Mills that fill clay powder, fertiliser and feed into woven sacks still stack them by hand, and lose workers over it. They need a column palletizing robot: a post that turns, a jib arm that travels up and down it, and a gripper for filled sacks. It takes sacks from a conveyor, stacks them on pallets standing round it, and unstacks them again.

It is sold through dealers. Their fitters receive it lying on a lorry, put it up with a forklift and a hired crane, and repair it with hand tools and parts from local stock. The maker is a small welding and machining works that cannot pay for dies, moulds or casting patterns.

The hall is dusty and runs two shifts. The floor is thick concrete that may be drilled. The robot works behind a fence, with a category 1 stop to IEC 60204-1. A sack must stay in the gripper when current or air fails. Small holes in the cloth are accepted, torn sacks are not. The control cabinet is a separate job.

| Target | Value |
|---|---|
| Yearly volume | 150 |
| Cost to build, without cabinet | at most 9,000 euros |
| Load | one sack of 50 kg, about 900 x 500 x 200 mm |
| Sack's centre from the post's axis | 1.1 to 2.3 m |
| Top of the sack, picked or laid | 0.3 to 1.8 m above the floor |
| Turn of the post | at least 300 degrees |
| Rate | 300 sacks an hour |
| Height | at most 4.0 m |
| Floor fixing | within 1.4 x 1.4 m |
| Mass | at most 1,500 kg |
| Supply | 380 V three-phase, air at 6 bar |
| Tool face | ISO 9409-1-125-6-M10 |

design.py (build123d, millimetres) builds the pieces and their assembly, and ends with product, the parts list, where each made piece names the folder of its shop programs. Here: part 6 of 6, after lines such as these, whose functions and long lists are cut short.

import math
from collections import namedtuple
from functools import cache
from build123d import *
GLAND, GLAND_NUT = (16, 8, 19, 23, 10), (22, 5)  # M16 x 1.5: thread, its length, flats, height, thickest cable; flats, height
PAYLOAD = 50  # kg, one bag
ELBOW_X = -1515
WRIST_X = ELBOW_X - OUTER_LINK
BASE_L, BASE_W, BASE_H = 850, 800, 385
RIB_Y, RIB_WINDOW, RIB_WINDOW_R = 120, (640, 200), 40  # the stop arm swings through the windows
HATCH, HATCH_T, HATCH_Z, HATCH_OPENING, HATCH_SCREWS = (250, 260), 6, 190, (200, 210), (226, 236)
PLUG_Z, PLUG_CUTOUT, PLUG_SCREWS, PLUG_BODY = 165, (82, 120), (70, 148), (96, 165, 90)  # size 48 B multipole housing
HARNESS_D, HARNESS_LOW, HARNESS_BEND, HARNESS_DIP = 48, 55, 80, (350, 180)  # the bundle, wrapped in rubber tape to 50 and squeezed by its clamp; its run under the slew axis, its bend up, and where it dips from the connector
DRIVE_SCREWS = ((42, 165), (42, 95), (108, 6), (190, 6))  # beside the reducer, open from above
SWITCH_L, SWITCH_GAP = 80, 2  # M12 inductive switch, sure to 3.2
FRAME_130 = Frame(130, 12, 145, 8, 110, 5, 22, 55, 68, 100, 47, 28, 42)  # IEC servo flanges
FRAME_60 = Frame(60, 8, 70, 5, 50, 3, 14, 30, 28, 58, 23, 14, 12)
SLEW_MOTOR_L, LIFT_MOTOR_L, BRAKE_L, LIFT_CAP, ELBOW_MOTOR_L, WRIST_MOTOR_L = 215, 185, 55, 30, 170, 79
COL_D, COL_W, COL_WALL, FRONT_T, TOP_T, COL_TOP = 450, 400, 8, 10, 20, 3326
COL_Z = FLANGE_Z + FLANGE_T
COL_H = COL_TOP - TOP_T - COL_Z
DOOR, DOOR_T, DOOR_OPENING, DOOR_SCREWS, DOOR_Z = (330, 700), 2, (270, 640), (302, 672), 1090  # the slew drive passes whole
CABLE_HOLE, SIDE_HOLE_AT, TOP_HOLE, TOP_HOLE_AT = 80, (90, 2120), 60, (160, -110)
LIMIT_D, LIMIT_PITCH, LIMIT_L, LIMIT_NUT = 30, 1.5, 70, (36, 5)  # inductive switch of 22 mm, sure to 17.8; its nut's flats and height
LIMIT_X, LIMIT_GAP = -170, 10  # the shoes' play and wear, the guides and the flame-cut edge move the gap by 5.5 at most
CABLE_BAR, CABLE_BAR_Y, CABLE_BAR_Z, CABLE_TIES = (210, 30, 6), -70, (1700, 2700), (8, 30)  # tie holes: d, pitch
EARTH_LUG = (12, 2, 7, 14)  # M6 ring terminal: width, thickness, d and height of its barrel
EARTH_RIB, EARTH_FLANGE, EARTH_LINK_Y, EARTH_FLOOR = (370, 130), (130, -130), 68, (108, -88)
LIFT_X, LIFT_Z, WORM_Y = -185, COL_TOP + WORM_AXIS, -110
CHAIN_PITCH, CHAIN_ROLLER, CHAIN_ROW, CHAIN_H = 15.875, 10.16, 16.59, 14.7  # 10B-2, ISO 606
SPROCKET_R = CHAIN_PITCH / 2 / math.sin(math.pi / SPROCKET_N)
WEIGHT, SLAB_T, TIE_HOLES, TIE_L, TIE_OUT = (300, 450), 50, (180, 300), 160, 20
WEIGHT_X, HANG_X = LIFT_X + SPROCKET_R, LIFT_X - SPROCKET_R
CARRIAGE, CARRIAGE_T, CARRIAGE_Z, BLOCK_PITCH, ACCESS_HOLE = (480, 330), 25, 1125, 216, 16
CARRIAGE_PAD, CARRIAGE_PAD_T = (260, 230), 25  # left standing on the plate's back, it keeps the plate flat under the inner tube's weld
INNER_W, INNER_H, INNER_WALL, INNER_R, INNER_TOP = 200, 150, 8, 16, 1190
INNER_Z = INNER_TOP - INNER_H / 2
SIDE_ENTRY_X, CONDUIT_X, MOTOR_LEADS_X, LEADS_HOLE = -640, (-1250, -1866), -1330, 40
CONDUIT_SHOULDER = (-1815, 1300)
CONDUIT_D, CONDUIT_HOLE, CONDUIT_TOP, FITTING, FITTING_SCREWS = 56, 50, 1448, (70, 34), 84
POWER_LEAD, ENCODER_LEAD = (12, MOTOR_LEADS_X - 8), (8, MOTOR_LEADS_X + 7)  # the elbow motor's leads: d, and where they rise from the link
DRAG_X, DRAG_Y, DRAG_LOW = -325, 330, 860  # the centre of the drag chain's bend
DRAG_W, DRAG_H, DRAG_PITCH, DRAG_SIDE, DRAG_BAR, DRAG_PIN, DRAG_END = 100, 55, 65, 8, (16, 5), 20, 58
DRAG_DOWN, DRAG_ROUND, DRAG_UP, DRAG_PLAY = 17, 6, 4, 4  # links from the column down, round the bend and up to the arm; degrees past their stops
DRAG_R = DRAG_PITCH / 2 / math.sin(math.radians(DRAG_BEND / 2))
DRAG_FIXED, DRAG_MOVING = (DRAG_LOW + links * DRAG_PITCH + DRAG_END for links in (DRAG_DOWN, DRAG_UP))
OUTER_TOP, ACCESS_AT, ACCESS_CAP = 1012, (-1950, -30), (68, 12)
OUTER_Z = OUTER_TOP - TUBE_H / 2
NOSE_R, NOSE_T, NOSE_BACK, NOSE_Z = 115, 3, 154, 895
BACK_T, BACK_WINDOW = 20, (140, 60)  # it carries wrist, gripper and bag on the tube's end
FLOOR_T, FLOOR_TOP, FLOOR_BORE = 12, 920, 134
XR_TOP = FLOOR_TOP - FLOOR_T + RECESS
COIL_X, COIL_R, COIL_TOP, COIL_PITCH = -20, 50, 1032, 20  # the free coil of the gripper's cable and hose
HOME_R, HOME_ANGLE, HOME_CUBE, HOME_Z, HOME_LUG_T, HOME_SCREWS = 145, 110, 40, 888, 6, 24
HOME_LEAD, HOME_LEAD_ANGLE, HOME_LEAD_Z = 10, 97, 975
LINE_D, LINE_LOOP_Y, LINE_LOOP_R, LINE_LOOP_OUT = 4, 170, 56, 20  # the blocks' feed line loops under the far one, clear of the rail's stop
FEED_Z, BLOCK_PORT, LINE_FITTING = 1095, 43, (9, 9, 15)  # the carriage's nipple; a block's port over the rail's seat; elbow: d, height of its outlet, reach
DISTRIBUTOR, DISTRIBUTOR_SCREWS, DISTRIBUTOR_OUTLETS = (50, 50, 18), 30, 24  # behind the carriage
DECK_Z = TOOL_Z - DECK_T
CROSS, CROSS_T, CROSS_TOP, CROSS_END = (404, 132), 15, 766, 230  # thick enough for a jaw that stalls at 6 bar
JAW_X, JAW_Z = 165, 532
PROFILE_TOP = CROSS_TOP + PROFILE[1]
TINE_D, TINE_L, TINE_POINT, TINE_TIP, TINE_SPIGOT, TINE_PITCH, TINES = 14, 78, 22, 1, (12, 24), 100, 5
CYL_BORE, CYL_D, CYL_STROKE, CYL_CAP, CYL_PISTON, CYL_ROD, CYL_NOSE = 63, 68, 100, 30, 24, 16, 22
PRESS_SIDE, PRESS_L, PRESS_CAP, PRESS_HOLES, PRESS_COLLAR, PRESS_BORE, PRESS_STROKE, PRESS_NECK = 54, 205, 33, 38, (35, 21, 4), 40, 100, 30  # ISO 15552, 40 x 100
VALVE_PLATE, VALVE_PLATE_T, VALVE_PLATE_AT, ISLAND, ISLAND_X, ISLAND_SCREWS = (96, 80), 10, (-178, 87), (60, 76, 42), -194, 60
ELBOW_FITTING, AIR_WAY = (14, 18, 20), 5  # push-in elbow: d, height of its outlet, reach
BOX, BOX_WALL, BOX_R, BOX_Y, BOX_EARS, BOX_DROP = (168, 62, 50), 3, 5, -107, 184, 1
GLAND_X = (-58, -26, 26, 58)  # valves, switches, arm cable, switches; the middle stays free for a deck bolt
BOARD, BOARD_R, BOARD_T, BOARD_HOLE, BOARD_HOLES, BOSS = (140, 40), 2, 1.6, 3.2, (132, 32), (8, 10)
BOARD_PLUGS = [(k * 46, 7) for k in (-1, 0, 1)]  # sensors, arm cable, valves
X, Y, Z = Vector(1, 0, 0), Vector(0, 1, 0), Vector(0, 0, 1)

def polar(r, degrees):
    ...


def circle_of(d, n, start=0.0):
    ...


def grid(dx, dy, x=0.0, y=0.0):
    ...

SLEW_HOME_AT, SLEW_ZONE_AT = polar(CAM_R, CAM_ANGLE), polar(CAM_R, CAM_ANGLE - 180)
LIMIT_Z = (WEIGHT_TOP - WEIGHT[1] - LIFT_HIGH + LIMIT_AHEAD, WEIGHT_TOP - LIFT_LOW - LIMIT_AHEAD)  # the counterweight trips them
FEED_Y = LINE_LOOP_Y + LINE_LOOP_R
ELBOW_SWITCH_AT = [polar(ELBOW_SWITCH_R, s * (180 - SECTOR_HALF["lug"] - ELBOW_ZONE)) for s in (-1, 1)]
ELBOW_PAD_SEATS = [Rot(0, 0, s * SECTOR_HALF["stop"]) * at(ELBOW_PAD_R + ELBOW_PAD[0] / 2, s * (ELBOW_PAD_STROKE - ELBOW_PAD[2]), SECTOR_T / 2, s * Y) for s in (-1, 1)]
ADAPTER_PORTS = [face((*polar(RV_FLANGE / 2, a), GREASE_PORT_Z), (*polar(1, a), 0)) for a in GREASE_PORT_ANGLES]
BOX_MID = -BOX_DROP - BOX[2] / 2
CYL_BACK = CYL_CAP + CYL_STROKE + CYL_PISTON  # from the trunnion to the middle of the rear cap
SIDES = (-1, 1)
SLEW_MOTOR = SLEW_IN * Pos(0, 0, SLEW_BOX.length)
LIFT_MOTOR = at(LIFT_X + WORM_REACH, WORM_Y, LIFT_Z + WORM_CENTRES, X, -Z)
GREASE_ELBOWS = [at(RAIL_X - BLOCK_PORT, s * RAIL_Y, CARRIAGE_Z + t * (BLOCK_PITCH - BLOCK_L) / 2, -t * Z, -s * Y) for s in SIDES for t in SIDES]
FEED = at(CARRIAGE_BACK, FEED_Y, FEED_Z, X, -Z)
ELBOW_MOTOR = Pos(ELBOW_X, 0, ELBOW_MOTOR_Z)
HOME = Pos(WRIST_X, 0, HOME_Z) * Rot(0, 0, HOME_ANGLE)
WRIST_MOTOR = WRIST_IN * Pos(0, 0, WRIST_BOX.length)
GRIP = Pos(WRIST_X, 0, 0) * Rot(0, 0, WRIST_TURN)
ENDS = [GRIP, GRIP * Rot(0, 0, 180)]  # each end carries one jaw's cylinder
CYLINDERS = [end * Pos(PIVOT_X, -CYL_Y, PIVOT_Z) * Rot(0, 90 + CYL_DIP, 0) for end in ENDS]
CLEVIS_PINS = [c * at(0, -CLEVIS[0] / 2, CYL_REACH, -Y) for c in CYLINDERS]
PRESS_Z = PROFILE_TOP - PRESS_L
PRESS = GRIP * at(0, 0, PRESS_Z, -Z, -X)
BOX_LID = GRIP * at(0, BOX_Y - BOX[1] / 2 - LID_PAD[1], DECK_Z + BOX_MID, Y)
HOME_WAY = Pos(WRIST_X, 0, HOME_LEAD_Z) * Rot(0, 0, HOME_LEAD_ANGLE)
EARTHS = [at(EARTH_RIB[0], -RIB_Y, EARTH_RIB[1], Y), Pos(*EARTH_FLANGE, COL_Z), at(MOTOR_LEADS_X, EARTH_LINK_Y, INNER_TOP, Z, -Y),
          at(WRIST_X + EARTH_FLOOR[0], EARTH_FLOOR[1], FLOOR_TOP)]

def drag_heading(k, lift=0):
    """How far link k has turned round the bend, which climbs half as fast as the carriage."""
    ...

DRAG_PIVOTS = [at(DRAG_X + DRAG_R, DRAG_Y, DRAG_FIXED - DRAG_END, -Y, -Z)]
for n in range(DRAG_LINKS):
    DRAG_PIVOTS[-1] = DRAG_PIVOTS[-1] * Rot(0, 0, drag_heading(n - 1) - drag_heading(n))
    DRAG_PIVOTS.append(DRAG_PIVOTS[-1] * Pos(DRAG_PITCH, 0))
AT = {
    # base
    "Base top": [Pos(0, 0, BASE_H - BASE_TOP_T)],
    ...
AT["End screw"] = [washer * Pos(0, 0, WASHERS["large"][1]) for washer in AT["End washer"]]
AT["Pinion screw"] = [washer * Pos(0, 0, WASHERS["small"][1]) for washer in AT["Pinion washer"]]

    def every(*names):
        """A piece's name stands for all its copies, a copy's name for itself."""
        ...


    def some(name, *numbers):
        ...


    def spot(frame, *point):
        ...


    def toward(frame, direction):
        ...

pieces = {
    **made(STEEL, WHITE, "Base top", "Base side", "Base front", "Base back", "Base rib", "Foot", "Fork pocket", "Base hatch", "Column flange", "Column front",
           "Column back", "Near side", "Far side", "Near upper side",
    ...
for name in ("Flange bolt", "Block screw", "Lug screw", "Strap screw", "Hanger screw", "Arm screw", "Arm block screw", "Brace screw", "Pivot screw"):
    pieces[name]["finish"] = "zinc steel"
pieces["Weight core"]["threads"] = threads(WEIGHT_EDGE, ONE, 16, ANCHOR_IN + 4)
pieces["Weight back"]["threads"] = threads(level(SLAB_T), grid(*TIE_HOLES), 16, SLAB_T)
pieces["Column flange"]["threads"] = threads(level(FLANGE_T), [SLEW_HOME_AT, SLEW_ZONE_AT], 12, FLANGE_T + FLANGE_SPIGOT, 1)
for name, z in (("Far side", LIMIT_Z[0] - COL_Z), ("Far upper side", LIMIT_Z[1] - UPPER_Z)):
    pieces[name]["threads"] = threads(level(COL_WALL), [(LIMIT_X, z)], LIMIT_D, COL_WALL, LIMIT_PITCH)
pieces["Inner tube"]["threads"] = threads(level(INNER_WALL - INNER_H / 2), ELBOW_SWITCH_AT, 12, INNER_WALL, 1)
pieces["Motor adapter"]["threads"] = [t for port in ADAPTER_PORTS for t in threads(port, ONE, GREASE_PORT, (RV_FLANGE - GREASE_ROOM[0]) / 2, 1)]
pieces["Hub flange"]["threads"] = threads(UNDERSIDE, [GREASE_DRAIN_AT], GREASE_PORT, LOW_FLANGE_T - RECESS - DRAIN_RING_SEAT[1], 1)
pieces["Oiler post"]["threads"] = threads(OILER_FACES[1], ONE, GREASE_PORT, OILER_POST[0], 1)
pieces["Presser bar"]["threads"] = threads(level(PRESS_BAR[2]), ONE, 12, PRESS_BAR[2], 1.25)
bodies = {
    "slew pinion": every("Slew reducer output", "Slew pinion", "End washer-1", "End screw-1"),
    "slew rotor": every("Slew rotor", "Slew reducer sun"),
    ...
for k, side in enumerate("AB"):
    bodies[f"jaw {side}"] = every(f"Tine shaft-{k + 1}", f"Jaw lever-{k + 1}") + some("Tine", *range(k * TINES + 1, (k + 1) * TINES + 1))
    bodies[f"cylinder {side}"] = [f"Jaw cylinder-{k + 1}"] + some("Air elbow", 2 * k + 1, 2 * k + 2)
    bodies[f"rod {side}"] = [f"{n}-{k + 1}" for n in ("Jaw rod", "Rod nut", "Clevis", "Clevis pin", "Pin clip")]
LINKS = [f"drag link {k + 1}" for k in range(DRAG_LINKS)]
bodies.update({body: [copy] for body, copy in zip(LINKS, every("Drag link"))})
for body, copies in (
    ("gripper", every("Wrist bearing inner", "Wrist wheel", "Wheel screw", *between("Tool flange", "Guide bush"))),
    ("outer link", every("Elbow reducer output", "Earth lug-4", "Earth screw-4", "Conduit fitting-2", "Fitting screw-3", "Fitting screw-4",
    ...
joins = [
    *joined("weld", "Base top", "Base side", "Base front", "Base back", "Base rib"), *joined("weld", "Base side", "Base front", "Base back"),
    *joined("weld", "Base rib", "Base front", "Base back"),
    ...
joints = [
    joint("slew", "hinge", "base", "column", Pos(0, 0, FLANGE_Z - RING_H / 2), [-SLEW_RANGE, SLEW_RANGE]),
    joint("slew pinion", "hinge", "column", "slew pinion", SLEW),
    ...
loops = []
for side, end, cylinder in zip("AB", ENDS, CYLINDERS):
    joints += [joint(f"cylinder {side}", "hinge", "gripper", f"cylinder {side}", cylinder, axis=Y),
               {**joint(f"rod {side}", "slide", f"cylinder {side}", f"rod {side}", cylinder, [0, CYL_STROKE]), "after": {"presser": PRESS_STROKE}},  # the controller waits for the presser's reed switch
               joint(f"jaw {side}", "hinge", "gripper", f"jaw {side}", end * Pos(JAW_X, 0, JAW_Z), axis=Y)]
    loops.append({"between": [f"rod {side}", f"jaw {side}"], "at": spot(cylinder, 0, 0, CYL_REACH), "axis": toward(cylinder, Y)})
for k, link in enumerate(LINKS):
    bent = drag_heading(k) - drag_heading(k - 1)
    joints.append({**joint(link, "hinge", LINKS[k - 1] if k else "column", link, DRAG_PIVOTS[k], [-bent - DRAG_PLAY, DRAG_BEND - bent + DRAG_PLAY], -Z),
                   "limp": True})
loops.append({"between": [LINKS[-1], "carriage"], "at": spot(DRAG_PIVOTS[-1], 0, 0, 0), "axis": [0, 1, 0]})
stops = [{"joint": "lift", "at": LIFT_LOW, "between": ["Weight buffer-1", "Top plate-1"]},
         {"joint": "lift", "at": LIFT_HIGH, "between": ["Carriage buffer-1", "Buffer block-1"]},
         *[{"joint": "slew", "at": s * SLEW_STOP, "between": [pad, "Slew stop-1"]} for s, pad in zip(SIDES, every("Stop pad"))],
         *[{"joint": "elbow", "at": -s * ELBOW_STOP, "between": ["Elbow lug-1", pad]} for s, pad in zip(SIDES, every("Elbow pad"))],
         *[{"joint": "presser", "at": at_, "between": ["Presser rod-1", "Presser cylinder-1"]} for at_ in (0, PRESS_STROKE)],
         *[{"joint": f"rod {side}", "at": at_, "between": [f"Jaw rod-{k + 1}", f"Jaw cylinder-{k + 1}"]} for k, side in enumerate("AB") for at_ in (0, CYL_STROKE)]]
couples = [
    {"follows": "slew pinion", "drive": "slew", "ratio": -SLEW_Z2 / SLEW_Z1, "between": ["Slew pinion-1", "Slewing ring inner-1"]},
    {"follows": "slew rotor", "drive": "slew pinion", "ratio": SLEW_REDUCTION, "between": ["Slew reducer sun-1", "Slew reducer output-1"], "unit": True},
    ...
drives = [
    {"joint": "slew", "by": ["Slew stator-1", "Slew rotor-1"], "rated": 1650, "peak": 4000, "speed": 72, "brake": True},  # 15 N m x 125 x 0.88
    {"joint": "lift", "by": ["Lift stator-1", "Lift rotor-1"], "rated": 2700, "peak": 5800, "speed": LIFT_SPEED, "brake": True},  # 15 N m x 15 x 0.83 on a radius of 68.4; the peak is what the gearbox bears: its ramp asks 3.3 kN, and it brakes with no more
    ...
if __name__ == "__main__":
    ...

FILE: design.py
    # ---------------------------------------------------------------- cables
    # The cabinet is left out; all of this ends at the connector on the base's back.
    # Supply      source                         reaches                                   cable
    # 380 V 6 A   slew drive (18 A peak)         slew motor                                4 x 2.5 + 2 x 1, d 14; encoder 5 V, d 8
    # 380 V 8 A   lift drive (24 A peak)         lift motor                                4 x 2.5 + 2 x 1, d 14; encoder 5 V, d 8
    # 380 V 4 A   elbow drive (12 A peak)        elbow motor                               4 x 1.5 + 2 x 1, d 12; encoder 5 V, d 8
    # 24 V 3 x 1 A each drive's brake output     slew, lift and elbow brakes               the pair in each motor's cable
    # 220 V 2.8 A wrist drive (8.4 A peak)       wrist motor                               4 x 0.75, d 8; encoder 5 V, d 6
    # 24 V 0.2 A  controller's inputs            slew home and zone switches, two lift     3 x 0.34 each, d 5 and 4
    #                                            limit switches, two elbow zone switches,
    #                                            wrist home sensor
    # 24 V 0.6 A  controller's inputs, outputs   junction board: six valve coils, six      14 x 0.34, d 8; leads d 6 and 3
    #                                            reed switches
    # 6 bar       filter-regulator, dump valve   valve island, and from it three cylinders hose 8
    # earth       connector's earth pins         a bare spot on base, column, each link    6 mm2 each, d 5; and a core in each motor cable
    # The cabinet holds the breakers; the board has a resettable fuse of its own. Every lead has a hand's slack and is tied at the cable bars, both ends of the drag chain,
    # the wrist's back and under the deck; slack and ties are not drawn
    # A block clamp in the base grips the harness on the slew axis. Every lead twists freely from there to the lower cable bar: 165 degrees in 1.55 m.
    # The stop button and the fence's door work a two-channel stop of category 1 (IEC 60204-1). Slew, elbow and wrist brake at their peak torque, the slew in 0.3 s and
    # 11 degrees. The lift, whose arm only hangs on its chain, keeps its ramp of 4 m/s2, and its drive's braking force is limited to 3.2 kN: with a bag the chain keeps
    # 1.4 kN going up, and going down the elbow's bearings take 1,670 of their 2,000 N m, the slew's stop included.
    # After 0.5 s the torque is taken off, the three spring brakes close, the wrist's windings are shorted and the dump valve vents the air.
    # If the mains fail the brakes close at once: the slew stops in 20 degrees; the lift's brake, with the worm's friction, gives 3.3 kN, which is 7.4 m/s2 going up and
    # 4.2 going down, and alone it holds 3 times what a bag leaves unbalanced. The same stop trips where slew, lift or elbow is past a zone or limit switch too fast.
    # The valves stay as they are without current, and the check valves shut the air into the cylinders, so the bag stays on the tines.
    def route(d, *corners):
        """Straight runs between corners (body, point), each corner rounded to four diameters, or to the radius given with it."""
        points = [Vector(*c[1]) for c in corners]
        ways = [(b - a).normalized() for a, b in zip(points, points[1:])]
        through = [(corners[0][0], points[0], ways[0])]
        for c, p, a, b in zip(corners[1:], points[1:], ways, ways[1:]):
            back = (c[2] if len(c) > 2 else 4 * d) * math.tan(math.radians(a.get_angle(b)) / 2)
            through += [(c[0], q, w) for q, w in ((p - a * back, a), (p + b * back, b)) if (q - through[-1][1]).length > 1]
        return through + [(corners[-1][0], points[-1], ways[-1])]

    def cable(d, finish, *runs):
        return {"d": d, "finish": finish, "through": [[body, [round(v, 1) for v in p], [round(v, 3) + 0 for v in w]] for run in runs for body, p, w in run]}

    PINS = BASE_L / 2 + HATCH_T - 20  # the back of the connector's contact frame
    EARTH = "#8fae2b plastic"

    # Each lead's place in the harness, by its number: the three motor cables in the middle, the thin ones round them.
    INNER_LEADS, OUTER_LEADS = (16, 1, 4), (0, 2, 3, 15, 19, 9, 5, 10, 11, 6, 12, 7, 17, 18, 8, 13, 14)
    LAY = dict(zip(INNER_LEADS + OUTER_LEADS, circle_of(17, len(INNER_LEADS), 90) + circle_of(HARNESS_D - 8, len(OUTER_LEADS))))
    HARNESS_X = COL_D / 2 - COL_WALL - CABLE_BAR[1] - HARNESS_D / 2 - 1

    def up_column(k, z):
        """The k-th lead from the connector, up through the clamp and the ring, away from the counterweight, and past the cable bar to the height z."""
        x, y = LAY[k]
        start, end = (dip - x / 3 for dip in HARNESS_DIP)
        back, aside = x + HARNESS_X, y + CABLE_BAR_Y
        return [*[("base", p) for p in ((PINS, y, PLUG_Z + x), (start, y, PLUG_Z + x), (end, y, HARNESS_LOW + x))], ("base", (x, y, HARNESS_LOW + x), HARNESS_BEND - x),
                *[("column", p) for p in ((x, y, COL_Z + 80), (x + 45, aside, COL_Z + 260), (back, aside, CABLE_BAR_Z[0] - 200), (back, aside, z))]]

    def back_down(k, d, finish, y, *rest):
        """A lead to the column's foot rises with the others for its twist, and comes back from the lower cable bar."""
        x, top = HARNESS_X + (HARNESS_D - d) / 2, CABLE_BAR_Z[0] + 30 + 4 * d
        return cable(d, finish, route(d, *up_column(k, top), *[("column", p) for p in ((x, y, top), (x, y, CABLE_BAR_Z[0] - 300), *rest)]))

    def onto_lug(k, body, height):
        return [(body, spot(EARTHS[k], EARTH_LUG[0], 0, z)) for z in (height, EARTH_LUG[3])]

    def power(frame, f, length):
        return spot(frame, f.side / 2 + 0.4 * f.plug_l, 0, length - 0.75 * f.plug)

    def feedback(frame, f, z):
        return spot(frame, 0.48 * f.cap + 0.4 * f.plug_l, 0, z)

    def to_slew(k, d, y, out, end):
        return back_down(k, d, "black rubber", y, (end[0], end[1] - out, end[2] + 220), (end[0], end[1] - out, end[2]), end)

    def to_top(k, d, x_hole, *rest):
        return cable(d, "black rubber", route(d, *up_column(k, COL_TOP - 500), ("column", (x_hole, WORM_Y, COL_TOP - 200)), *[("column", p) for p in rest]))

    def out_of_column(k, dx, dz, reach):
        hx, hz = SIDE_HOLE_AT[0] + dx, SIDE_HOLE_AT[1] + dz
        return [*up_column(k, hz - 300), ("column", (hx, 100, hz - 120)), ("column", (hx, 100, hz)), ("column", (hx, reach, hz))]

    ARM_LANES = (-35, -24, -15, -6, 3, 11, 17, 23, 29, 34, 39)  # across the drag chain
    ARM_WAYS = [(16 * i, 16 * j) for j in (-1, 0, 1) for i in (-1, 0, 1)] + [(28, -8), (28, 8)]  # through the grommets

    def to_arm(k, d, *rest):
        """Out of the column, through the drag chain and into the inner link."""
        (dx, dz), aside = ARM_WAYS[k], ARM_LANES[k]
        x, y, over = SIDE_ENTRY_X + dx, DRAG_Y + aside, DRAG_MOVING + 50
        return (route(d, *out_of_column(k + 4, dx, dz, y), ("column", (DRAG_X + DRAG_R, y, SIDE_HOLE_AT[1] + dz)), ("column", (DRAG_X + DRAG_R, y, DRAG_FIXED)))
                + [(link, spot(pivot, DRAG_PITCH / 2, 0, -aside), toward(pivot, X)) for link, pivot in zip(LINKS, DRAG_PIVOTS)]
                + route(d, *[("carriage", p) for p in ((DRAG_X - DRAG_R, y, DRAG_MOVING), (DRAG_X - DRAG_R, y, over), (x, y, over), (x, y, INNER_Z + dz),
                                                       (x, dx, INNER_Z + dz), *rest)]))

    def to_elbow(k, d, x, end):
        return cable(d, "black rubber", to_arm(k, d, (x + 60, 40, INNER_Z), (x, 0, INNER_Z), (x, 0, end[2]), end))

    def arch(dx=0, dy=0):
        shoulder = Vector(CONDUIT_SHOULDER[0] - dx, dy, CONDUIT_SHOULDER[1] + dx / 2)
        return [("carriage", Vector(CONDUIT_X[0] + dx, dy, INNER_TOP + FITTING[1]), Z), ("carriage", Vector(ELBOW_X, dy, CONDUIT_TOP + dx), -X),
                ("outer link", shoulder, Vector(-0.5, 0, -0.87)), ("outer link", Vector(CONDUIT_X[1] - dx, dy, OUTER_TOP + 2 * FITTING[1]), -Z)]

    def to_wrist(k, d, finish, *rest, then=()):
        dx, dy = grid(18, 18)[k - 2] if k < 6 else (0, 15 * (k - 7))
        rise, fall = CONDUIT_X[0] + dx, CONDUIT_X[1] - dx
        return cable(d, finish, to_arm(k, d, (rise, dy, INNER_Z), (rise, dy, INNER_TOP)), arch(dx, dy),
                     route(d, ("outer link", (fall, dy, OUTER_TOP)), ("outer link", (fall, dy, OUTER_Z)), *rest), *then)

    def to_wrist_motor(k, d, end, y):
        return to_wrist(k, d, "black rubber", ("outer link", (WRIST_X + NOSE_BACK - 2 * BACK_T, y - 30, OUTER_Z + 4)), ("outer link", (end[0], y, OUTER_Z + 4)),
                        ("outer link", (end[0], y, end[2])), ("outer link", end))

    def grip(*points):
        return [("gripper", spot(GRIP, *p)) for p in points]

    def through_wrist(k, finish, y, lower, dx, *onward):
        """Past the reducer, round a free coil that opens or closes as the gripper turns, and down the hollow wheel."""
        top, link = COIL_TOP - lower, Pos(WRIST_X, 0, 0)
        coil = [("outer link", Vector(spot(link * Pos(COIL_X, 0), *polar(COIL_R, -90 * (n + 1)), top - COIL_PITCH * n / 4)), Vector(*polar(1, -90 * (n + 2)), 0))
                for n in range(8)]
        inward = [("outer link", Vector(spot(link, 4, -26, top - 44)), Vector(-1, 0, -0.3).normalized()),
                  ("outer link", Vector(spot(link, dx - 14, -6, top - 66)), Vector(0.2, 0.6, -0.8).normalized())]
        return to_wrist(k, 8, finish, *[("outer link", (WRIST_X + x, y, z)) for x, z in ((220, OUTER_Z + 10), (NOSE_BACK - BACK_T, OUTER_Z + 10), (110, OUTER_Z + 10))],
                        then=[coil, inward, route(8, *grip((dx, 0, XR_TOP), *onward))])

    LANE = DECK_Z - 15  # the leads' height under the deck
    PORTS = ISLAND_X + ISLAND[0] / 2
    BOX_IN, BOX_BACK = DECK_Z + BOX_MID, BOX_Y + BOX[1] / 2
    WRAP_D, WRAP_END, FAN = 28, Vector(-110, 0, 690), (-80, 0, 650)  # the six hoses leave the valves in one spiral wrap, and part beside the presser's cylinder

    def into_box(gland, plug, aside=0):
        x, end = GLAND_X[gland] + aside, spot(GRIP.inverse() * BOX_LID, *BOARD_PLUGS[plug], BOSS[1] + BOARD_T + 1)
        return (x, BOX_BACK - GLAND[1] - 4, BOX_IN), (end[0] + aside, end[1] + 14, end[2]), (end[0] + aside, *end[1:])

    def reed(body, start, gland, aside, *via):
        return cable(3, "black rubber", route(3, (body, start), *grip(*via, (GLAND_X[gland] + aside, BOX_BACK + GLAND[3] + 9, BOX_IN), *into_box(gland, 0, aside))))

    def wrap(dx=0, dy=0):
        z = PROFILE_TOP + VALVE_PLATE_T + ISLAND[2] / 2
        return [("gripper", Vector(spot(GRIP, *p)), Vector(toward(GRIP, way)).normalized()) for p, way in (
            (WRAP_END + (0.8 * dx, dy, 0.6 * dx), (-0.6, 0, 0.8)), ((ISLAND_X + dx, dy - 20, CROSS_TOP + 10), Z),
            ((ISLAND_X + dx, VALVE_PLATE_AT[1] - ISLAND[1] / 2, z - dy), Y))]

    def hose(k, body, *via):
        elbow, (_, height, reach), (dx, dy) = AT["Air elbow"][k], ELBOW_FITTING, polar(9, 60 * k)
        return cable(8, "#c9c6bb plastic", route(8, (body, spot(elbow, reach, 0, height)), *[(*corner, 25) for corner in grip(*via, FAN)], *grip(WRAP_END))[:-1],
                     wrap(dx, dy))

    def outlet(k):
        """Where an elbow's hose runs out, across the gripper and in height."""
        x, _, z = spot(GRIP.inverse() * AT["Air elbow"][k], 0, 0, ELBOW_FITTING[1])
        return x, z

    def feed_line():
        start = Vector(spot(FEED, LINE_FITTING[2], 0, LINE_FITTING[1]))
        x, y, z = start.X, LINE_LOOP_Y - LINE_LOOP_R, CARRIAGE_Z - CARRIAGE[1] / 2
        loop = [(start, -Z), (Vector(x, FEED_Y, z), -Z), (Vector(x - LINE_LOOP_OUT, LINE_LOOP_Y, z - LINE_LOOP_R), -Y)]
        over = x + CARRIAGE_PAD_T
        rise = [(x, y, z), (x, y, z + 10), (over, y, z + 35), (over, y, z + 60), (over, 0, z + 110), (over, 0, CARRIAGE_Z - DISTRIBUTOR[1] / 2)]
        return cable(LINE_D, "#c9c6bb plastic", [("carriage", p, way) for p, way in loop], route(LINE_D, *[("carriage", p) for p in rise]))

    def block_line(elbow):
        x, y, z = spot(elbow, LINE_FITTING[2], 0, LINE_FITTING[1])
        side, port = math.copysign(DISTRIBUTOR[0] / 2, y), CARRIAGE_Z + math.copysign(DISTRIBUTOR_OUTLETS / 2, z - CARRIAGE_Z)
        over, edge, foot = x + CARRIAGE_PAD_T, math.copysign(CARRIAGE_PAD[0] / 2, y), math.copysign(CARRIAGE_PAD[0] / 2 + CARRIAGE_PAD_T, y)
        run = [(over, side, port), (over, 2 * side, port), (over, edge - side, z), (over, edge, z), (x, foot, z), (x, y, z)]
        return cable(LINE_D, "#c9c6bb plastic", route(LINE_D, *[("carriage", p) for p in run]))

    LIFT_POWER, LIFT_FEEDBACK = power(LIFT_MOTOR, FRAME_130, LIFT_MOTOR_L), feedback(LIFT_MOTOR, FRAME_130, LIFT_MOTOR_L + BRAKE_L + LIFT_CAP / 2)
    SWITCH_END = WEIGHT[0] / 2 + LIMIT_GAP + LIMIT_L
    CHAIN_ENDS = [spot(end, 0, 2 * CHAIN_PITCH + CHAIN_ROLLER / 2, 0)[2] for end in AT["Chain end"]]
    REEDS = (-CYL_CAP, CYL_CAP - CYL_BACK)
    cables = [
        *[cable(CHAIN_H, "blackened steel", [("carriage", Vector(HANG_X, y, CHAIN_ENDS[1]), Z), ("column", Vector(HANG_X, y, LIFT_Z), Z),
                                             ("lift shaft", Vector(LIFT_X, y, LIFT_Z + SPROCKET_R), X),
                                             ("column", Vector(WEIGHT_X, y, LIFT_Z), -Z),
                                             ("counterweight", Vector(WEIGHT_X, y, CHAIN_ENDS[0]), -Z)]) for y in (-CHAIN_ROW / 2, CHAIN_ROW / 2)],
        # grease lines: from the carriage's nipple under the far lower block to the distributor, and from there to each block
        feed_line(),
        *[block_line(elbow) for elbow in GREASE_ELBOWS],
        # the cabinet's bundle
        cable(60, "#77797a plastic", [("base", Vector(BASE_L / 2 + HATCH_T + PLUG_BODY[2], 0, PLUG_Z), X), ("base", Vector(660, -200, 170), Vector(0, -1, -0.4)),
                                      ("base", Vector(610, -490, 32), Vector(-0.2, -1, -0.2))]),
        to_slew(16, 14, 55, 105, power(SLEW_MOTOR, FRAME_130, SLEW_MOTOR_L)),
        to_slew(15, 8, 25, 70, feedback(SLEW_MOTOR, FRAME_130, SLEW_MOTOR_L + BRAKE_L + FRAME_130.cap_h / 2)),
        to_top(1, 14, LIFT_POWER[0], LIFT_POWER),
        to_top(0, 8, TOP_HOLE_AT[0] + 12, (TOP_HOLE_AT[0] + 12, WORM_Y, COL_TOP + 45), (LIFT_FEEDBACK[0], WORM_Y, COL_TOP + 45), LIFT_FEEDBACK),
        *[back_down(k, 5, "black rubber", y, (*place, DOOR_Z), spot(AT[name][0], 0, 0, SWITCH_L))
          for k, y, place, name in ((18, -135, SLEW_HOME_AT, "Slew home switch"), (19, 0, SLEW_ZONE_AT, "Slew zone switch"))],
        *[cable(4, "black rubber", to_arm(9 + k, 4, (CONDUIT_X[0] + 100, y, INNER_Z + 25), (ELBOW_X + x, y, INNER_Z + 25), spot(AT["Elbow zone switch"][k], 0, 0, SWITCH_L)))
          for k, (x, y) in enumerate(ELBOW_SWITCH_AT)],
        *[cable(5, "black rubber", route(5, *out_of_column(2 + k, -22, 22 * s, SWITCH_END), ("column", (SIDE_HOLE_AT[0] - 22, SWITCH_END, z - 300 * s)),
                                         ("column", (LIMIT_X, SWITCH_END + 30, z - 100 * s)),
                                         ("column", (LIMIT_X, SWITCH_END + 30, z)), ("column", (LIMIT_X, SWITCH_END, z)))) for k,
                                         (s, z) in enumerate(zip(SIDES, LIMIT_Z))],
        cable(5, EARTH, route(5, ("base", (PINS, -20, EARTH_RIB[1])), *onto_lug(0, "base", RIB_Y - 20))),
        back_down(17, 5, EARTH, -160, *[p for _, p in onto_lug(1, "column", 100)]),
        cable(5, EARTH, to_arm(6, 5, (MOTOR_LEADS_X + 60, 55, INNER_Z), (MOTOR_LEADS_X, 11, INNER_Z), (MOTOR_LEADS_X, 11, INNER_TOP + 36),
                               *[p for _, p in onto_lug(2, "carriage", 36)])),
        to_wrist(7, 5, EARTH, ("outer link", (WRIST_X + 220, -40, OUTER_Z + 20)), ("outer link", (WRIST_X + EARTH_FLOOR[0] + EARTH_LUG[0], -40, OUTER_Z + 20), 15),
                 *[(*corner, 15) for corner in onto_lug(3, "outer link", OUTER_Z + 20 - FLOOR_TOP)]),
        to_elbow(0, *POWER_LEAD, power(ELBOW_MOTOR, FRAME_130, ELBOW_MOTOR_L)),
        to_elbow(1, *ENCODER_LEAD, feedback(ELBOW_MOTOR, FRAME_130, ELBOW_MOTOR_L + FRAME_130.cap_h / 2)),
        cable(CONDUIT_D, "#2b2c2e plastic", [("carriage", Vector(CONDUIT_X[0], 0, INNER_TOP + 6), Z)], arch(),
              [("outer link", Vector(CONDUIT_X[1], 0, OUTER_TOP + 6), -Z)]),
        to_wrist_motor(3, 8, power(WRIST_MOTOR, FRAME_60, WRIST_MOTOR_L), 78),
        to_wrist_motor(5, 6, feedback(WRIST_MOTOR, FRAME_60, WRIST_MOTOR_L + FRAME_60.cap_h / 2), 90),
        through_wrist(2, "black rubber", -48, 0, 5, (5, 0, BOX_IN + 8), (GLAND_X[2], BOX_BACK + GLAND[3] + 6, BOX_IN), *into_box(2, 1)),
        through_wrist(4, "#c9c6bb plastic", -58, COIL_PITCH / 2, -5, (-5, 0, LANE), (PORTS + 45, 116, LANE), (PORTS, 116, LANE)),
        to_wrist(8, 4, "black rubber", *[("outer link", p) for p in (
            (WRIST_X + 200, 38, HOME_LEAD_Z), (WRIST_X + 10, 40, HOME_LEAD_Z), spot(HOME_WAY, NOSE_R - 40, 0, 0), spot(HOME_WAY, HOME_R, 0, 0), spot(HOME_WAY, HOME_R, 0, -45),
            *[spot(HOME, HOME_R, y, HOME_CUBE / 2) for y in (-HOME_CUBE, -HOME_CUBE / 2)])]),
        cable(6, "black rubber", route(6, *grip((PORTS, 70, LANE), (PORTS + 60, 70, LANE), (GLAND_X[0], -10, BOX_IN + 4), (GLAND_X[0], BOX_BACK + GLAND[3], BOX_IN), *into_box(0, 2)))),
        # the cylinders' reed switches, one at each end of the stroke
        *[reed("cylinder A", spot(CYLINDERS[0], 0, CYL_D / 2, z), 3, 3 * s, (-20 + 25 * s, -85, 690), (GLAND_X[3] + 3 * s, -70, 740), (GLAND_X[3] + 3 * s, -46, 790))
          for s, z in zip(SIDES, REEDS[::-1])],
        *[reed("cylinder B", spot(CYLINDERS[1], 0, CYL_D / 2, z), 1, 3 * s, (30 + 25 * s, 85, 690), (-215 + 12 * s, 80, 690), (-235 + 12 * s, 20, 770),
               (-200, -70 + 8 * s, LANE - 6), (-100, -44, LANE)) for s, z in zip(SIDES, REEDS)],
        *[reed("gripper", spot(GRIP, 8 * s, 1.5 - PRESS_SIDE / 2, z), 2 + s, 0, (8 * s, -62, z + 20), (GLAND_X[2 + s], -46, 805))
          for s, z in zip(SIDES, (PRESS_Z + 55, PROFILE_TOP - 55))],
        cable(WRAP_D, "#b9bcc0 plastic", wrap()),
        hose(0, "cylinder A", (outlet(0)[0], -80, outlet(0)[1]), (-55, -75, 600)),
        hose(1, "cylinder A", (outlet(1)[0], -70, outlet(1)[1])),
        hose(2, "cylinder B", (outlet(2)[0], 80, outlet(2)[1])),
        hose(3, "cylinder B", (outlet(3)[0], 84, outlet(3)[1]), (-50, 72, 630)),
        hose(4, "gripper", (outlet(4)[0], 75, outlet(4)[1]), (-70, 60, 590)),
        hose(5, "gripper", (outlet(5)[0], 66, outlet(5)[1]), (-55, 62, 660)),
    ]

    # ---------------------------------------------------------------- order of assembly
    def put(names, way=Z, travel=100, frame=None):
        return {"put": every(*names if isinstance(names, list) else [names]), "from": toward(frame or Pos(), way), "travel": travel}

    def group(name, *steps):
        return {"group": name, "steps": list(steps)}

    def first(*names):
        return {"put": every(*names)}

    def half(name, k):
        """The first or the second half of a piece's copies."""
        copies = every(name)
        return copies[k * len(copies) // 2:(k + 1) * len(copies) // 2]

    def motor(name, *more):
        return [f"{name} {part}" for part in ("motor", "stator", "rotor", "encoder", *more)]

    def reducer(name):
        return [f"{name} reducer", f"{name} reducer output", f"{name} reducer sun"]

    def jaw(k):
        """One end of the gripper's frame. Hangers and ears are threaded on their pin first, so they are screwed down in line."""
        end, n = ENDS[k], k + 1
        near, far = 2 * k + 1, 2 * k + 2
        return [
            group(f"cylinder {n}", first(f"Jaw cylinder-{n}", f"Jaw rod-{n}"), put(f"Rod nut-{n}", Z, 30, CYLINDERS[k]), put(f"Clevis-{n}", Z, 30, CYLINDERS[k]),
                  put(some("Air elbow", near, far), X, 20, CYLINDERS[k])),
            group(f"outer pivot {n}", first(f"Pivot plate-{near}"), put(f"Pivot bush-{near}", Y, 20, end)),
            group(f"inner pivot {n}", first(f"Pivot plate-{far}"), put(f"Pivot bush-{far}", -Y, 20, end)),
            group(f"hinge {n}", first(f"Hanger pin-{n}"),
                  *[put(f"{name}-{a}", s * X, 100, end) for name in ("Pin collar", "Hanger", "Ear") for s, a in zip(SIDES, (near, far))],
                  put(half("Collar set screw", k) + half("Ear set screw", k), -Y, 40, end)),
            *[group(f"knee {a}", first(f"Arm block-{a}"), put(f"Arm brace-{a}", s * X, 30, end), put(some("Brace screw", 2 * a - 1, 2 * a), s * X, 30, end))
              for s, a in zip(SIDES, (near, far))],
            group(f"end {n}", first(f"Cross plate-{n}"), put(f"@hinge {n}"), put(half("Ear screw", k), -Z, 40), put([f"@knee {near}", f"@knee {far}"], -Z),
                  put(half("Arm block screw", k), Z, 40),
                  put(f"@outer pivot {n}", -Z), put(f"@cylinder {n}", Y, 150, end), put(f"@inner pivot {n}", Y, 60, end), put(half("Pivot screw", k), Z, 40)),
            group(f"comb {n}", first(f"Tine shaft-{n}"), put(f"Jaw lever-{n}", -Y, 100, end), put(half("Tine", k), -Z, 40)),
            *[group(f"arm {a}", first(f"Jaw arm-{a}"), put(f"Jaw bush-{a}", Y, 20, end)) for a in (near, far)],
        ]

    # Each weldment is welded complete, then machined, then painted, before anything is screwed to it; only the stop tube, clear of all fits, is welded on after machining.
    # Each inductive switch is screwed to its gap with its cam, lug or counterweight in front of it, and locked.
    # Every screw and nut goes on with medium threadlocker.
    # The counterweight is lowered by two eyes onto the parking bar with the chain on its anchor, and the carriage hangs in the crane until the chain is closed;
    # the steps leave eyes, bar and crane out
    # Each rail is pushed against its shoulder, and the carriage against its near blocks, as the screws are tightened.
    order = [
        # base
        first("Foot"), put("Base side"), put("Base front", -X), put("Base back", X), put("Base rib", Z, 400), put("Slew stop", Z, 150), put("Harness post", Z, 400),
        put("Base top"), put("Fork pocket"), put("Zone cam"), put("Earth lug-1", Y, 30), put("Earth screw-1", Y, 30),
        put("Floor stud"), put("Heel nut", Z, 150), put("Floor clamp", Z, 150), put("Clamp nut", Z, 150),
        put("Rating plate"), put(["Slewing ring inner", "Slewing ring outer"]), put("Inner ring bolt"),
        # column
        group("near wall", first("Near side"), put("Near upper side"), put("Weight guide-1", Y), put(some("Corner block", 1, 3), Y), put(half("Weld nut", 0), Y)),
        group("far wall", first("Far side"), put("Far upper side"), put("Weight guide-2", -Y), put(some("Corner block", 2, 4), -Y), put("Column bracket", Y),
              put(half("Weld nut", 1), -Y)),
        group("slew drive", first(*reducer("Slew")), put("Drive plate", -Z, 120), put("Slew reducer screw", -Z, 40), put("Slew pinion", -Z), put("End washer-1", -Z),
              put("End screw-1", -Z), put(motor("Slew", "brake")), put("Slew motor screw", Z, 350)),
        group("column", first("Column flange"), put("Column back"), put("Cable bar", -X), put("@near wall", -Y), put("@far wall", Y), put("Partition", Z, COL_H),
              put("Column front", -X), put("Rail pad", -X), put("Buffer block", -X), put("Column gusset", Z, 30), put("Stop tube", -Z), put("Flange grommet", Z, 40),
              put("Earth lug-2", Z, 30), put("Earth screw-2", Z, 30), put(["Slew home switch", "Slew zone switch"]), put("Switch nut", Z, 30),
              put("Grease cup", Z, 18)),
        put("@column", Z, 250), put(["Flange bolt", "Flange hex bolt"], Z, 60), put("Bolt plug", Z, 40),
        # the stop arm goes in through the hatch, and the slew drive through the door
        group("stop arm", first("Stop arm"), *[step for k, s in enumerate(SIDES) for step in (put(f"Stop pad-{k + 1}", s * Y), put(half("Stop pad screw", k), s * Y))]),
        {"put": ["@stop arm"], "path": [[0, 0, -60], [BASE_L, 0, 0]]},
        {"put": every("Stop arm screw"), "path": [[0, -40, 0], [0, 0, -45], [0, 110, 0], [BASE_L, 0, 0]]},
        {"put": every("Edge guard"), "path": [[0, 0, -30], [BASE_L, 0, 0]]},
        *[put(name, X, BASE_L) for name in ("Harness clamp-1", "Harness clamp-2", "Harness cover", "Harness screw")],
        put("Base hatch", X), put("Hatch screw", X, 30), put("Connector", X), put("Connector screw", X, 120),
        {"put": ["@slew drive"], "path": [[0, 0, 390], [0, -85, 0], [COL_D, 0, 0]]},
        *[{"put": [screw], "path": [[0, 0, 600], [0, -y, 0], [COL_D, 0, 0]]} for screw, (_, y) in zip(every("Drive plate screw"), DRIVE_SCREWS)],
        put("Rail", -X), put("Rail screw", -X, 60), put("Rail cap", -X, 20), put(["Ball block", "Ball return"], Z, COL_H), put("Rail stop", -X), put("Stop screw", -X),
        put(some("Grease elbow", 1, 3) + some("Block port screw", 2, 4), Z, 20), put(some("Grease elbow", 2, 4) + some("Block port screw", 1, 3), -Z, 20),
        group("counterweight", first("Weight core"), put("Weight slab", -X), put("Weight back", X), put("Tie rod", -X, 200), put("Tie nut", -X, 30),
              *[step for k, s in enumerate(SIDES) for step in (put(half("Shoe shim", k), s * Y), put(half("Weight shoe", k), s * Y), put(half("Shoe washer", k), s * Y),
                                                               put(half("Shoe screw", k), s * Y))], put("@weight anchor"),
              {"put": ["Chain end-1"], "in_place": "opened"}),
        put("@counterweight", Z, 1000), put("Weight buffer", Z, 30),
        # lift drive
        group("stand", first("Stand foot"), put("Stand upright"), put("Stand gusset", Y), put("Chain keeper", -Y)),
        group("shaft", first("Lift shaft"), put("Shaft key", -X, 20), put("Sprocket", Y, 160), put("Sprocket set screw", X, 50)),
        group("oiler", first("Oiler post"), put("Oil brush", -X, 20), put("Oil cartridge", X, 20)),
        group("head", first("Top plate"), put(["Worm gearbox", "Worm cap", "Worm", "Worm wheel"]), put("Gearbox screw", -Z, 40), put("@shaft", Y, 200),
              put("End washer-2", -Y), put("End screw-2", -Y),
              put("@stand", Y), put("Stand screw", Z, 50), put(["Bearing housing", "Bearing insert"], Y), put("Bearing screw", Y, 60), put("Insert set screw", X, 15),
              put("@oiler"), put("Oiler screw"), put("Top grommet", Z, 30)),
        put("@head"), put("Top screw", Z, 40), put(motor("Lift", "brake"), X), put("Lift motor screw", X, 320),
        # carriage and arm
        group("hook", first("Chain block"), put("@carriage anchor"), put("Anchor nut-3", -Z, 40), put("Carriage buffer", Z, 30)),
        group("inner link", first("Elbow housing"), put("Elbow seat", -Z), put("Elbow stop", -Z), put("Elbow lid"), put("Inner tube", X), put("Carriage plate", X), put("Inner rib"),
              put("Link bracket", Y), *[put(f"{name}-{k + 1}", Z, 30, seat) for k, seat in enumerate(ELBOW_PAD_SEATS) for name in ("Elbow pad", "Elbow pad screw")],
              put("@hook", X), put("Chain block screw", -X, 50), put("Grease distributor", X), put("Distributor screw", X, 40), put("Grease elbow-5", X, 20),
              put("Carriage nipple", -X, 20), put("Elbow zone switch", -Z), put("Elbow switch nut", -Z, 30)),
        put("@inner link", -X), put("Block screw", -X, 50), {"put": ["Chain end-2"], "in_place": "opened"},
        group("adapter", first("Motor adapter"), put("Shaft seal", Z, 30)),
        put(["Elbow reducer", "Reducer O-ring", "Elbow reducer output", "Elbow reducer input"], Z, 200), put("@adapter", Z, 150), put("Adapter screw", Z, 180),
        *[put(name, Z, 50, port.location) for name, port in zip(("Reducer nipple", "Vent plug"), ADAPTER_PORTS)],
        put("Motor collar"), put("Collar screw", Z, 30), put(motor("Elbow", "brake", "power plug", "signal plug"), Z, 150), put("Elbow motor screw", Z, 220), put("Earth lug-3", Z, 30),
        put("Earth screw-3", Z, 30),
        group("outer link", first("Wrist nose"), put("Wrist floor", -Z), put("Wrist back", X), put("Sensor lug", X, 50, HOME), put("Outer tube", X), put("Outer hub", X),
              put("Hub diaphragm", -Z), put("Hub flange"), put("Elbow lug"), put("Drain O-ring", Z, 20), put("Drain plug", -Z, 120)),
        put("@outer link", -Z), put("Hub screw", -Z, 150), put("Cover spacer", -Z), put("Hub cover", -Z), put("Cover screw", -Z, 130),
        # wrist
        put(["Wrist bearing outer", "Wrist bearing inner"], -Z), put("Wrist bearing screw", -Z, 50), put("Wrist wheel", Z, 250), put("Wheel screw", Z, 250),
        group("wrist drive", first("Motor bridge"), put(reducer("Wrist")), put("Wrist reducer screw", -Z, 60), put("Wrist pinion", -Z), put("Pinion washer", -Z),
              put("Pinion screw", -Z), put("Grease nipple", Z, 20)),
        put("Bridge dowel", Z, 200), put("@wrist drive", Z, 200), put("Bridge screw", Z, 200), put("Earth lug-4", Z, 200), put("Earth screw-4", Z, 200),
        put("Gear cover", Z, 200), put("Gear cover screw", Z, 200), put(motor("Wrist")), put("Wrist motor screw", Z, 120),
        put("Wrist home sensor", -Z), put("Sensor screw", Z, 30), put("Tool flange", -Z), put("Tool flange screw", -Z, 40), put("Tool dowel", -Z, 30),
        # gripper
        group("box", first("Junction box"), put("Box gland", Y, 20, GRIP), put("Gland nut", -Y, 70, GRIP)),
        group("lid", first("Box lid"), put("Box gasket", Y, 20, GRIP), put("Junction board", Y, 20, GRIP), put("Board screw", Y, 20, GRIP)),
        group("deck", first("Gripper deck"), put("Home target", Z, 30), put("Deck ring", Z, 30), put("@box", -Z), put("Box screw", -Z)),
        put("@deck", -Z), put("Deck bolt", -Z, 40),
        *jaw(0), *jaw(1),
        group("valves", first("Valve plate"), put("Valve island"), put("Island screw", -Z, 30), put("Silencer", -Y, 20, GRIP)),
        group("yoke", first("Guide yoke"), put("Guide bush", -Z, 30)),
        group("press", first("Presser cylinder", "Presser rod"), put("Cylinder span"), put("Cylinder screw", Z, 40), put(some("Air elbow", 5, 6), X, 20, PRESS),
              put("@yoke", -Z, 200), put("Yoke screw", -Z, 50),
              put("Rod nut-3", -Z, 40), put("Presser bar", -Z, 40), put("Guide rod", Z, 160)),
        group("frame", first("Frame profile"), put("@end 1", -Z), put("@end 2", -Z), put("@valves"), put(["Profile bolt", "Valve plate bolt"]),
              put("@press", Z, 450), put("Span bolt"), put("Span nut", -Z, 30), put("Presser", -Z), put("Presser screw", -Z),
              *[step for k in (0, 1) for step in (put(f"@comb {k + 1}", X, 150, ENDS[k]), put(f"Clevis pin-{k + 1}", Z, 35, CLEVIS_PINS[k]),
                                                  put(f"Pin clip-{k + 1}", -X, 20, CLEVIS_PINS[k]))],
              *[step for k, end in enumerate(ENDS) for step in (put([f"@arm {2 * k + 1}", f"@arm {2 * k + 2}"], -Y, 40, end), put(half("Arm screw", k), -Y, 40, end))]),
        put("@frame", -Z, 150), put("Hanger screw", Z, 30), put("@lid", -Y, 100, GRIP), put("Lid screw", -Y, 30, GRIP),
        # covers, cable ways and fittings
        put("Limit switch", Y), put("Limit nut", Y, 40), put("Column grommet", Y, 30), put("Link grommet", Y, 30), put("Nose grommet", X, 20, HOME),
        put(["Lead grommet", "Access cap"], Z, 30), put("Conduit fitting", Z, 50), put("Fitting screw", Z, 50),
        put(["Drag chain fixed end", "Drag chain moving end"], Y, 200), put(["Drag chain fixed screw", "Drag chain moving screw"], -X),
        *[{"put": every("Drag link")[k::2], "in_place": "opened"} for k in (0, 1)],  # a link's leaves spring open over its neighbour's pins
        put("Column door", X), put("Door screw", X, 30),
        put("Bellows", -X, 150), put("Bellows foot screw", Z, 20), put("Bellows top screw", Z, 30),
        *[step for k, s in enumerate(SIDES) for step in (group(f"lug {k + 1}", first(f"Lug plate-{k + 1}"), put(f"Lug eye-{k + 1}", s * Y), put(half("Lug rib", k), s * Y)),
                                                         put(f"@lug {k + 1}", s * Y), put(half("Lug screw", k), s * Y, 40))],
        group("rest", first("Rest plate"), put("Rest leg", X), put("Rest foot", X), put("Rest strap-1", -Y), put("Rest strap-2", Y)), put("@rest", X, 200), put("Strap screw-1", -Y, 40),
        put("Strap screw-2", Y, 40),
    ]
    order[:0] = [group("weight anchor", first("Chain anchor-1"), put("Anchor nut-1", -Z)), group("carriage anchor", first("Chain anchor-2"), put("Anchor nut-2", -Z))]

    def climb(start, end, seconds):
        way, moves = 1 if end > start else -1, []
        for stage in range(start + way, end + way, way):
            lift = 4 * DRAG_PITCH * stage
            angles = {link: drag_heading(k, lift) - drag_heading(k - 1, lift) - drag_heading(k) + drag_heading(k - 1) for k,
                      link in enumerate(LINKS) if k not in (0, DRAG_DOWN + 2)}
            moves.append({"move": {"lift": lift, **angles}, "seconds": round(seconds / abs(end - start), 2), "steady": abs(end - start) > 1})
        return moves

    product = {
        "name": "Column palletizing robot",
        "yearly": 150,
        "pieces": pieces,
        "bodies": bodies,
        "joins": joins,
        "joints": joints,
        "stops": stops,
        "loops": loops,
        "couples": couples,
        "drives": drives,
        "tools": [{"on": "Cross plate-1", "at": [WRIST_X, 0, JAW_Z - TINE_L], "payload_kg": PAYLOAD}],  # the bag hangs on the tines of both jaws
        "carries": [{"on": every("Tine"), "newtons": 10 * PAYLOAD}],
        "slings": [["Bellows-1", "column", "carriage"]],
        "cables": cables,
        "order": order,
        "show": [
            {"move": {"presser": PRESS_STROKE}, "seconds": 0.4},
            *climb(0, -1, 0.5),
            {"move": {"rod A": CYL_STROKE, "rod B": CYL_STROKE}, "seconds": 0.5},
            *climb(-1, 4, 1.5),
            {"move": {"slew": 80, "elbow": -75, "wrist": 90}, "seconds": 1.4},
            *climb(4, 2, 0.6),
            {"move": {"rod A": 0, "rod B": 0}, "seconds": 0.5},
            {"move": {"presser": 0}, "seconds": 0.4},
            {"move": {"slew": 0, "elbow": 0, "wrist": 0}, "seconds": 1.4},
            *climb(2, 0, 0.6),
        ],
        "stands": False,
        "mounted": every("Foot", "Floor stud"),  # the site's M16 anchors go through the feet, and are left out
        "spec": {
            "grams": 1_250_000,
            "volts": 380,  # the cabinet also sends 220 V to the wrist's motor and 24 V to brake, switches and board
            "flows": [{"of": "air", "bar": 6, "in": spot(AT["Air elbow"][0], ELBOW_FITTING[2] - 3, 0, ELBOW_FITTING[1]),
                       "out": spot(CYLINDERS[0], CYL_BORE / 3, 0, -CYL_CAP), "bore": 4}],
        },
    }
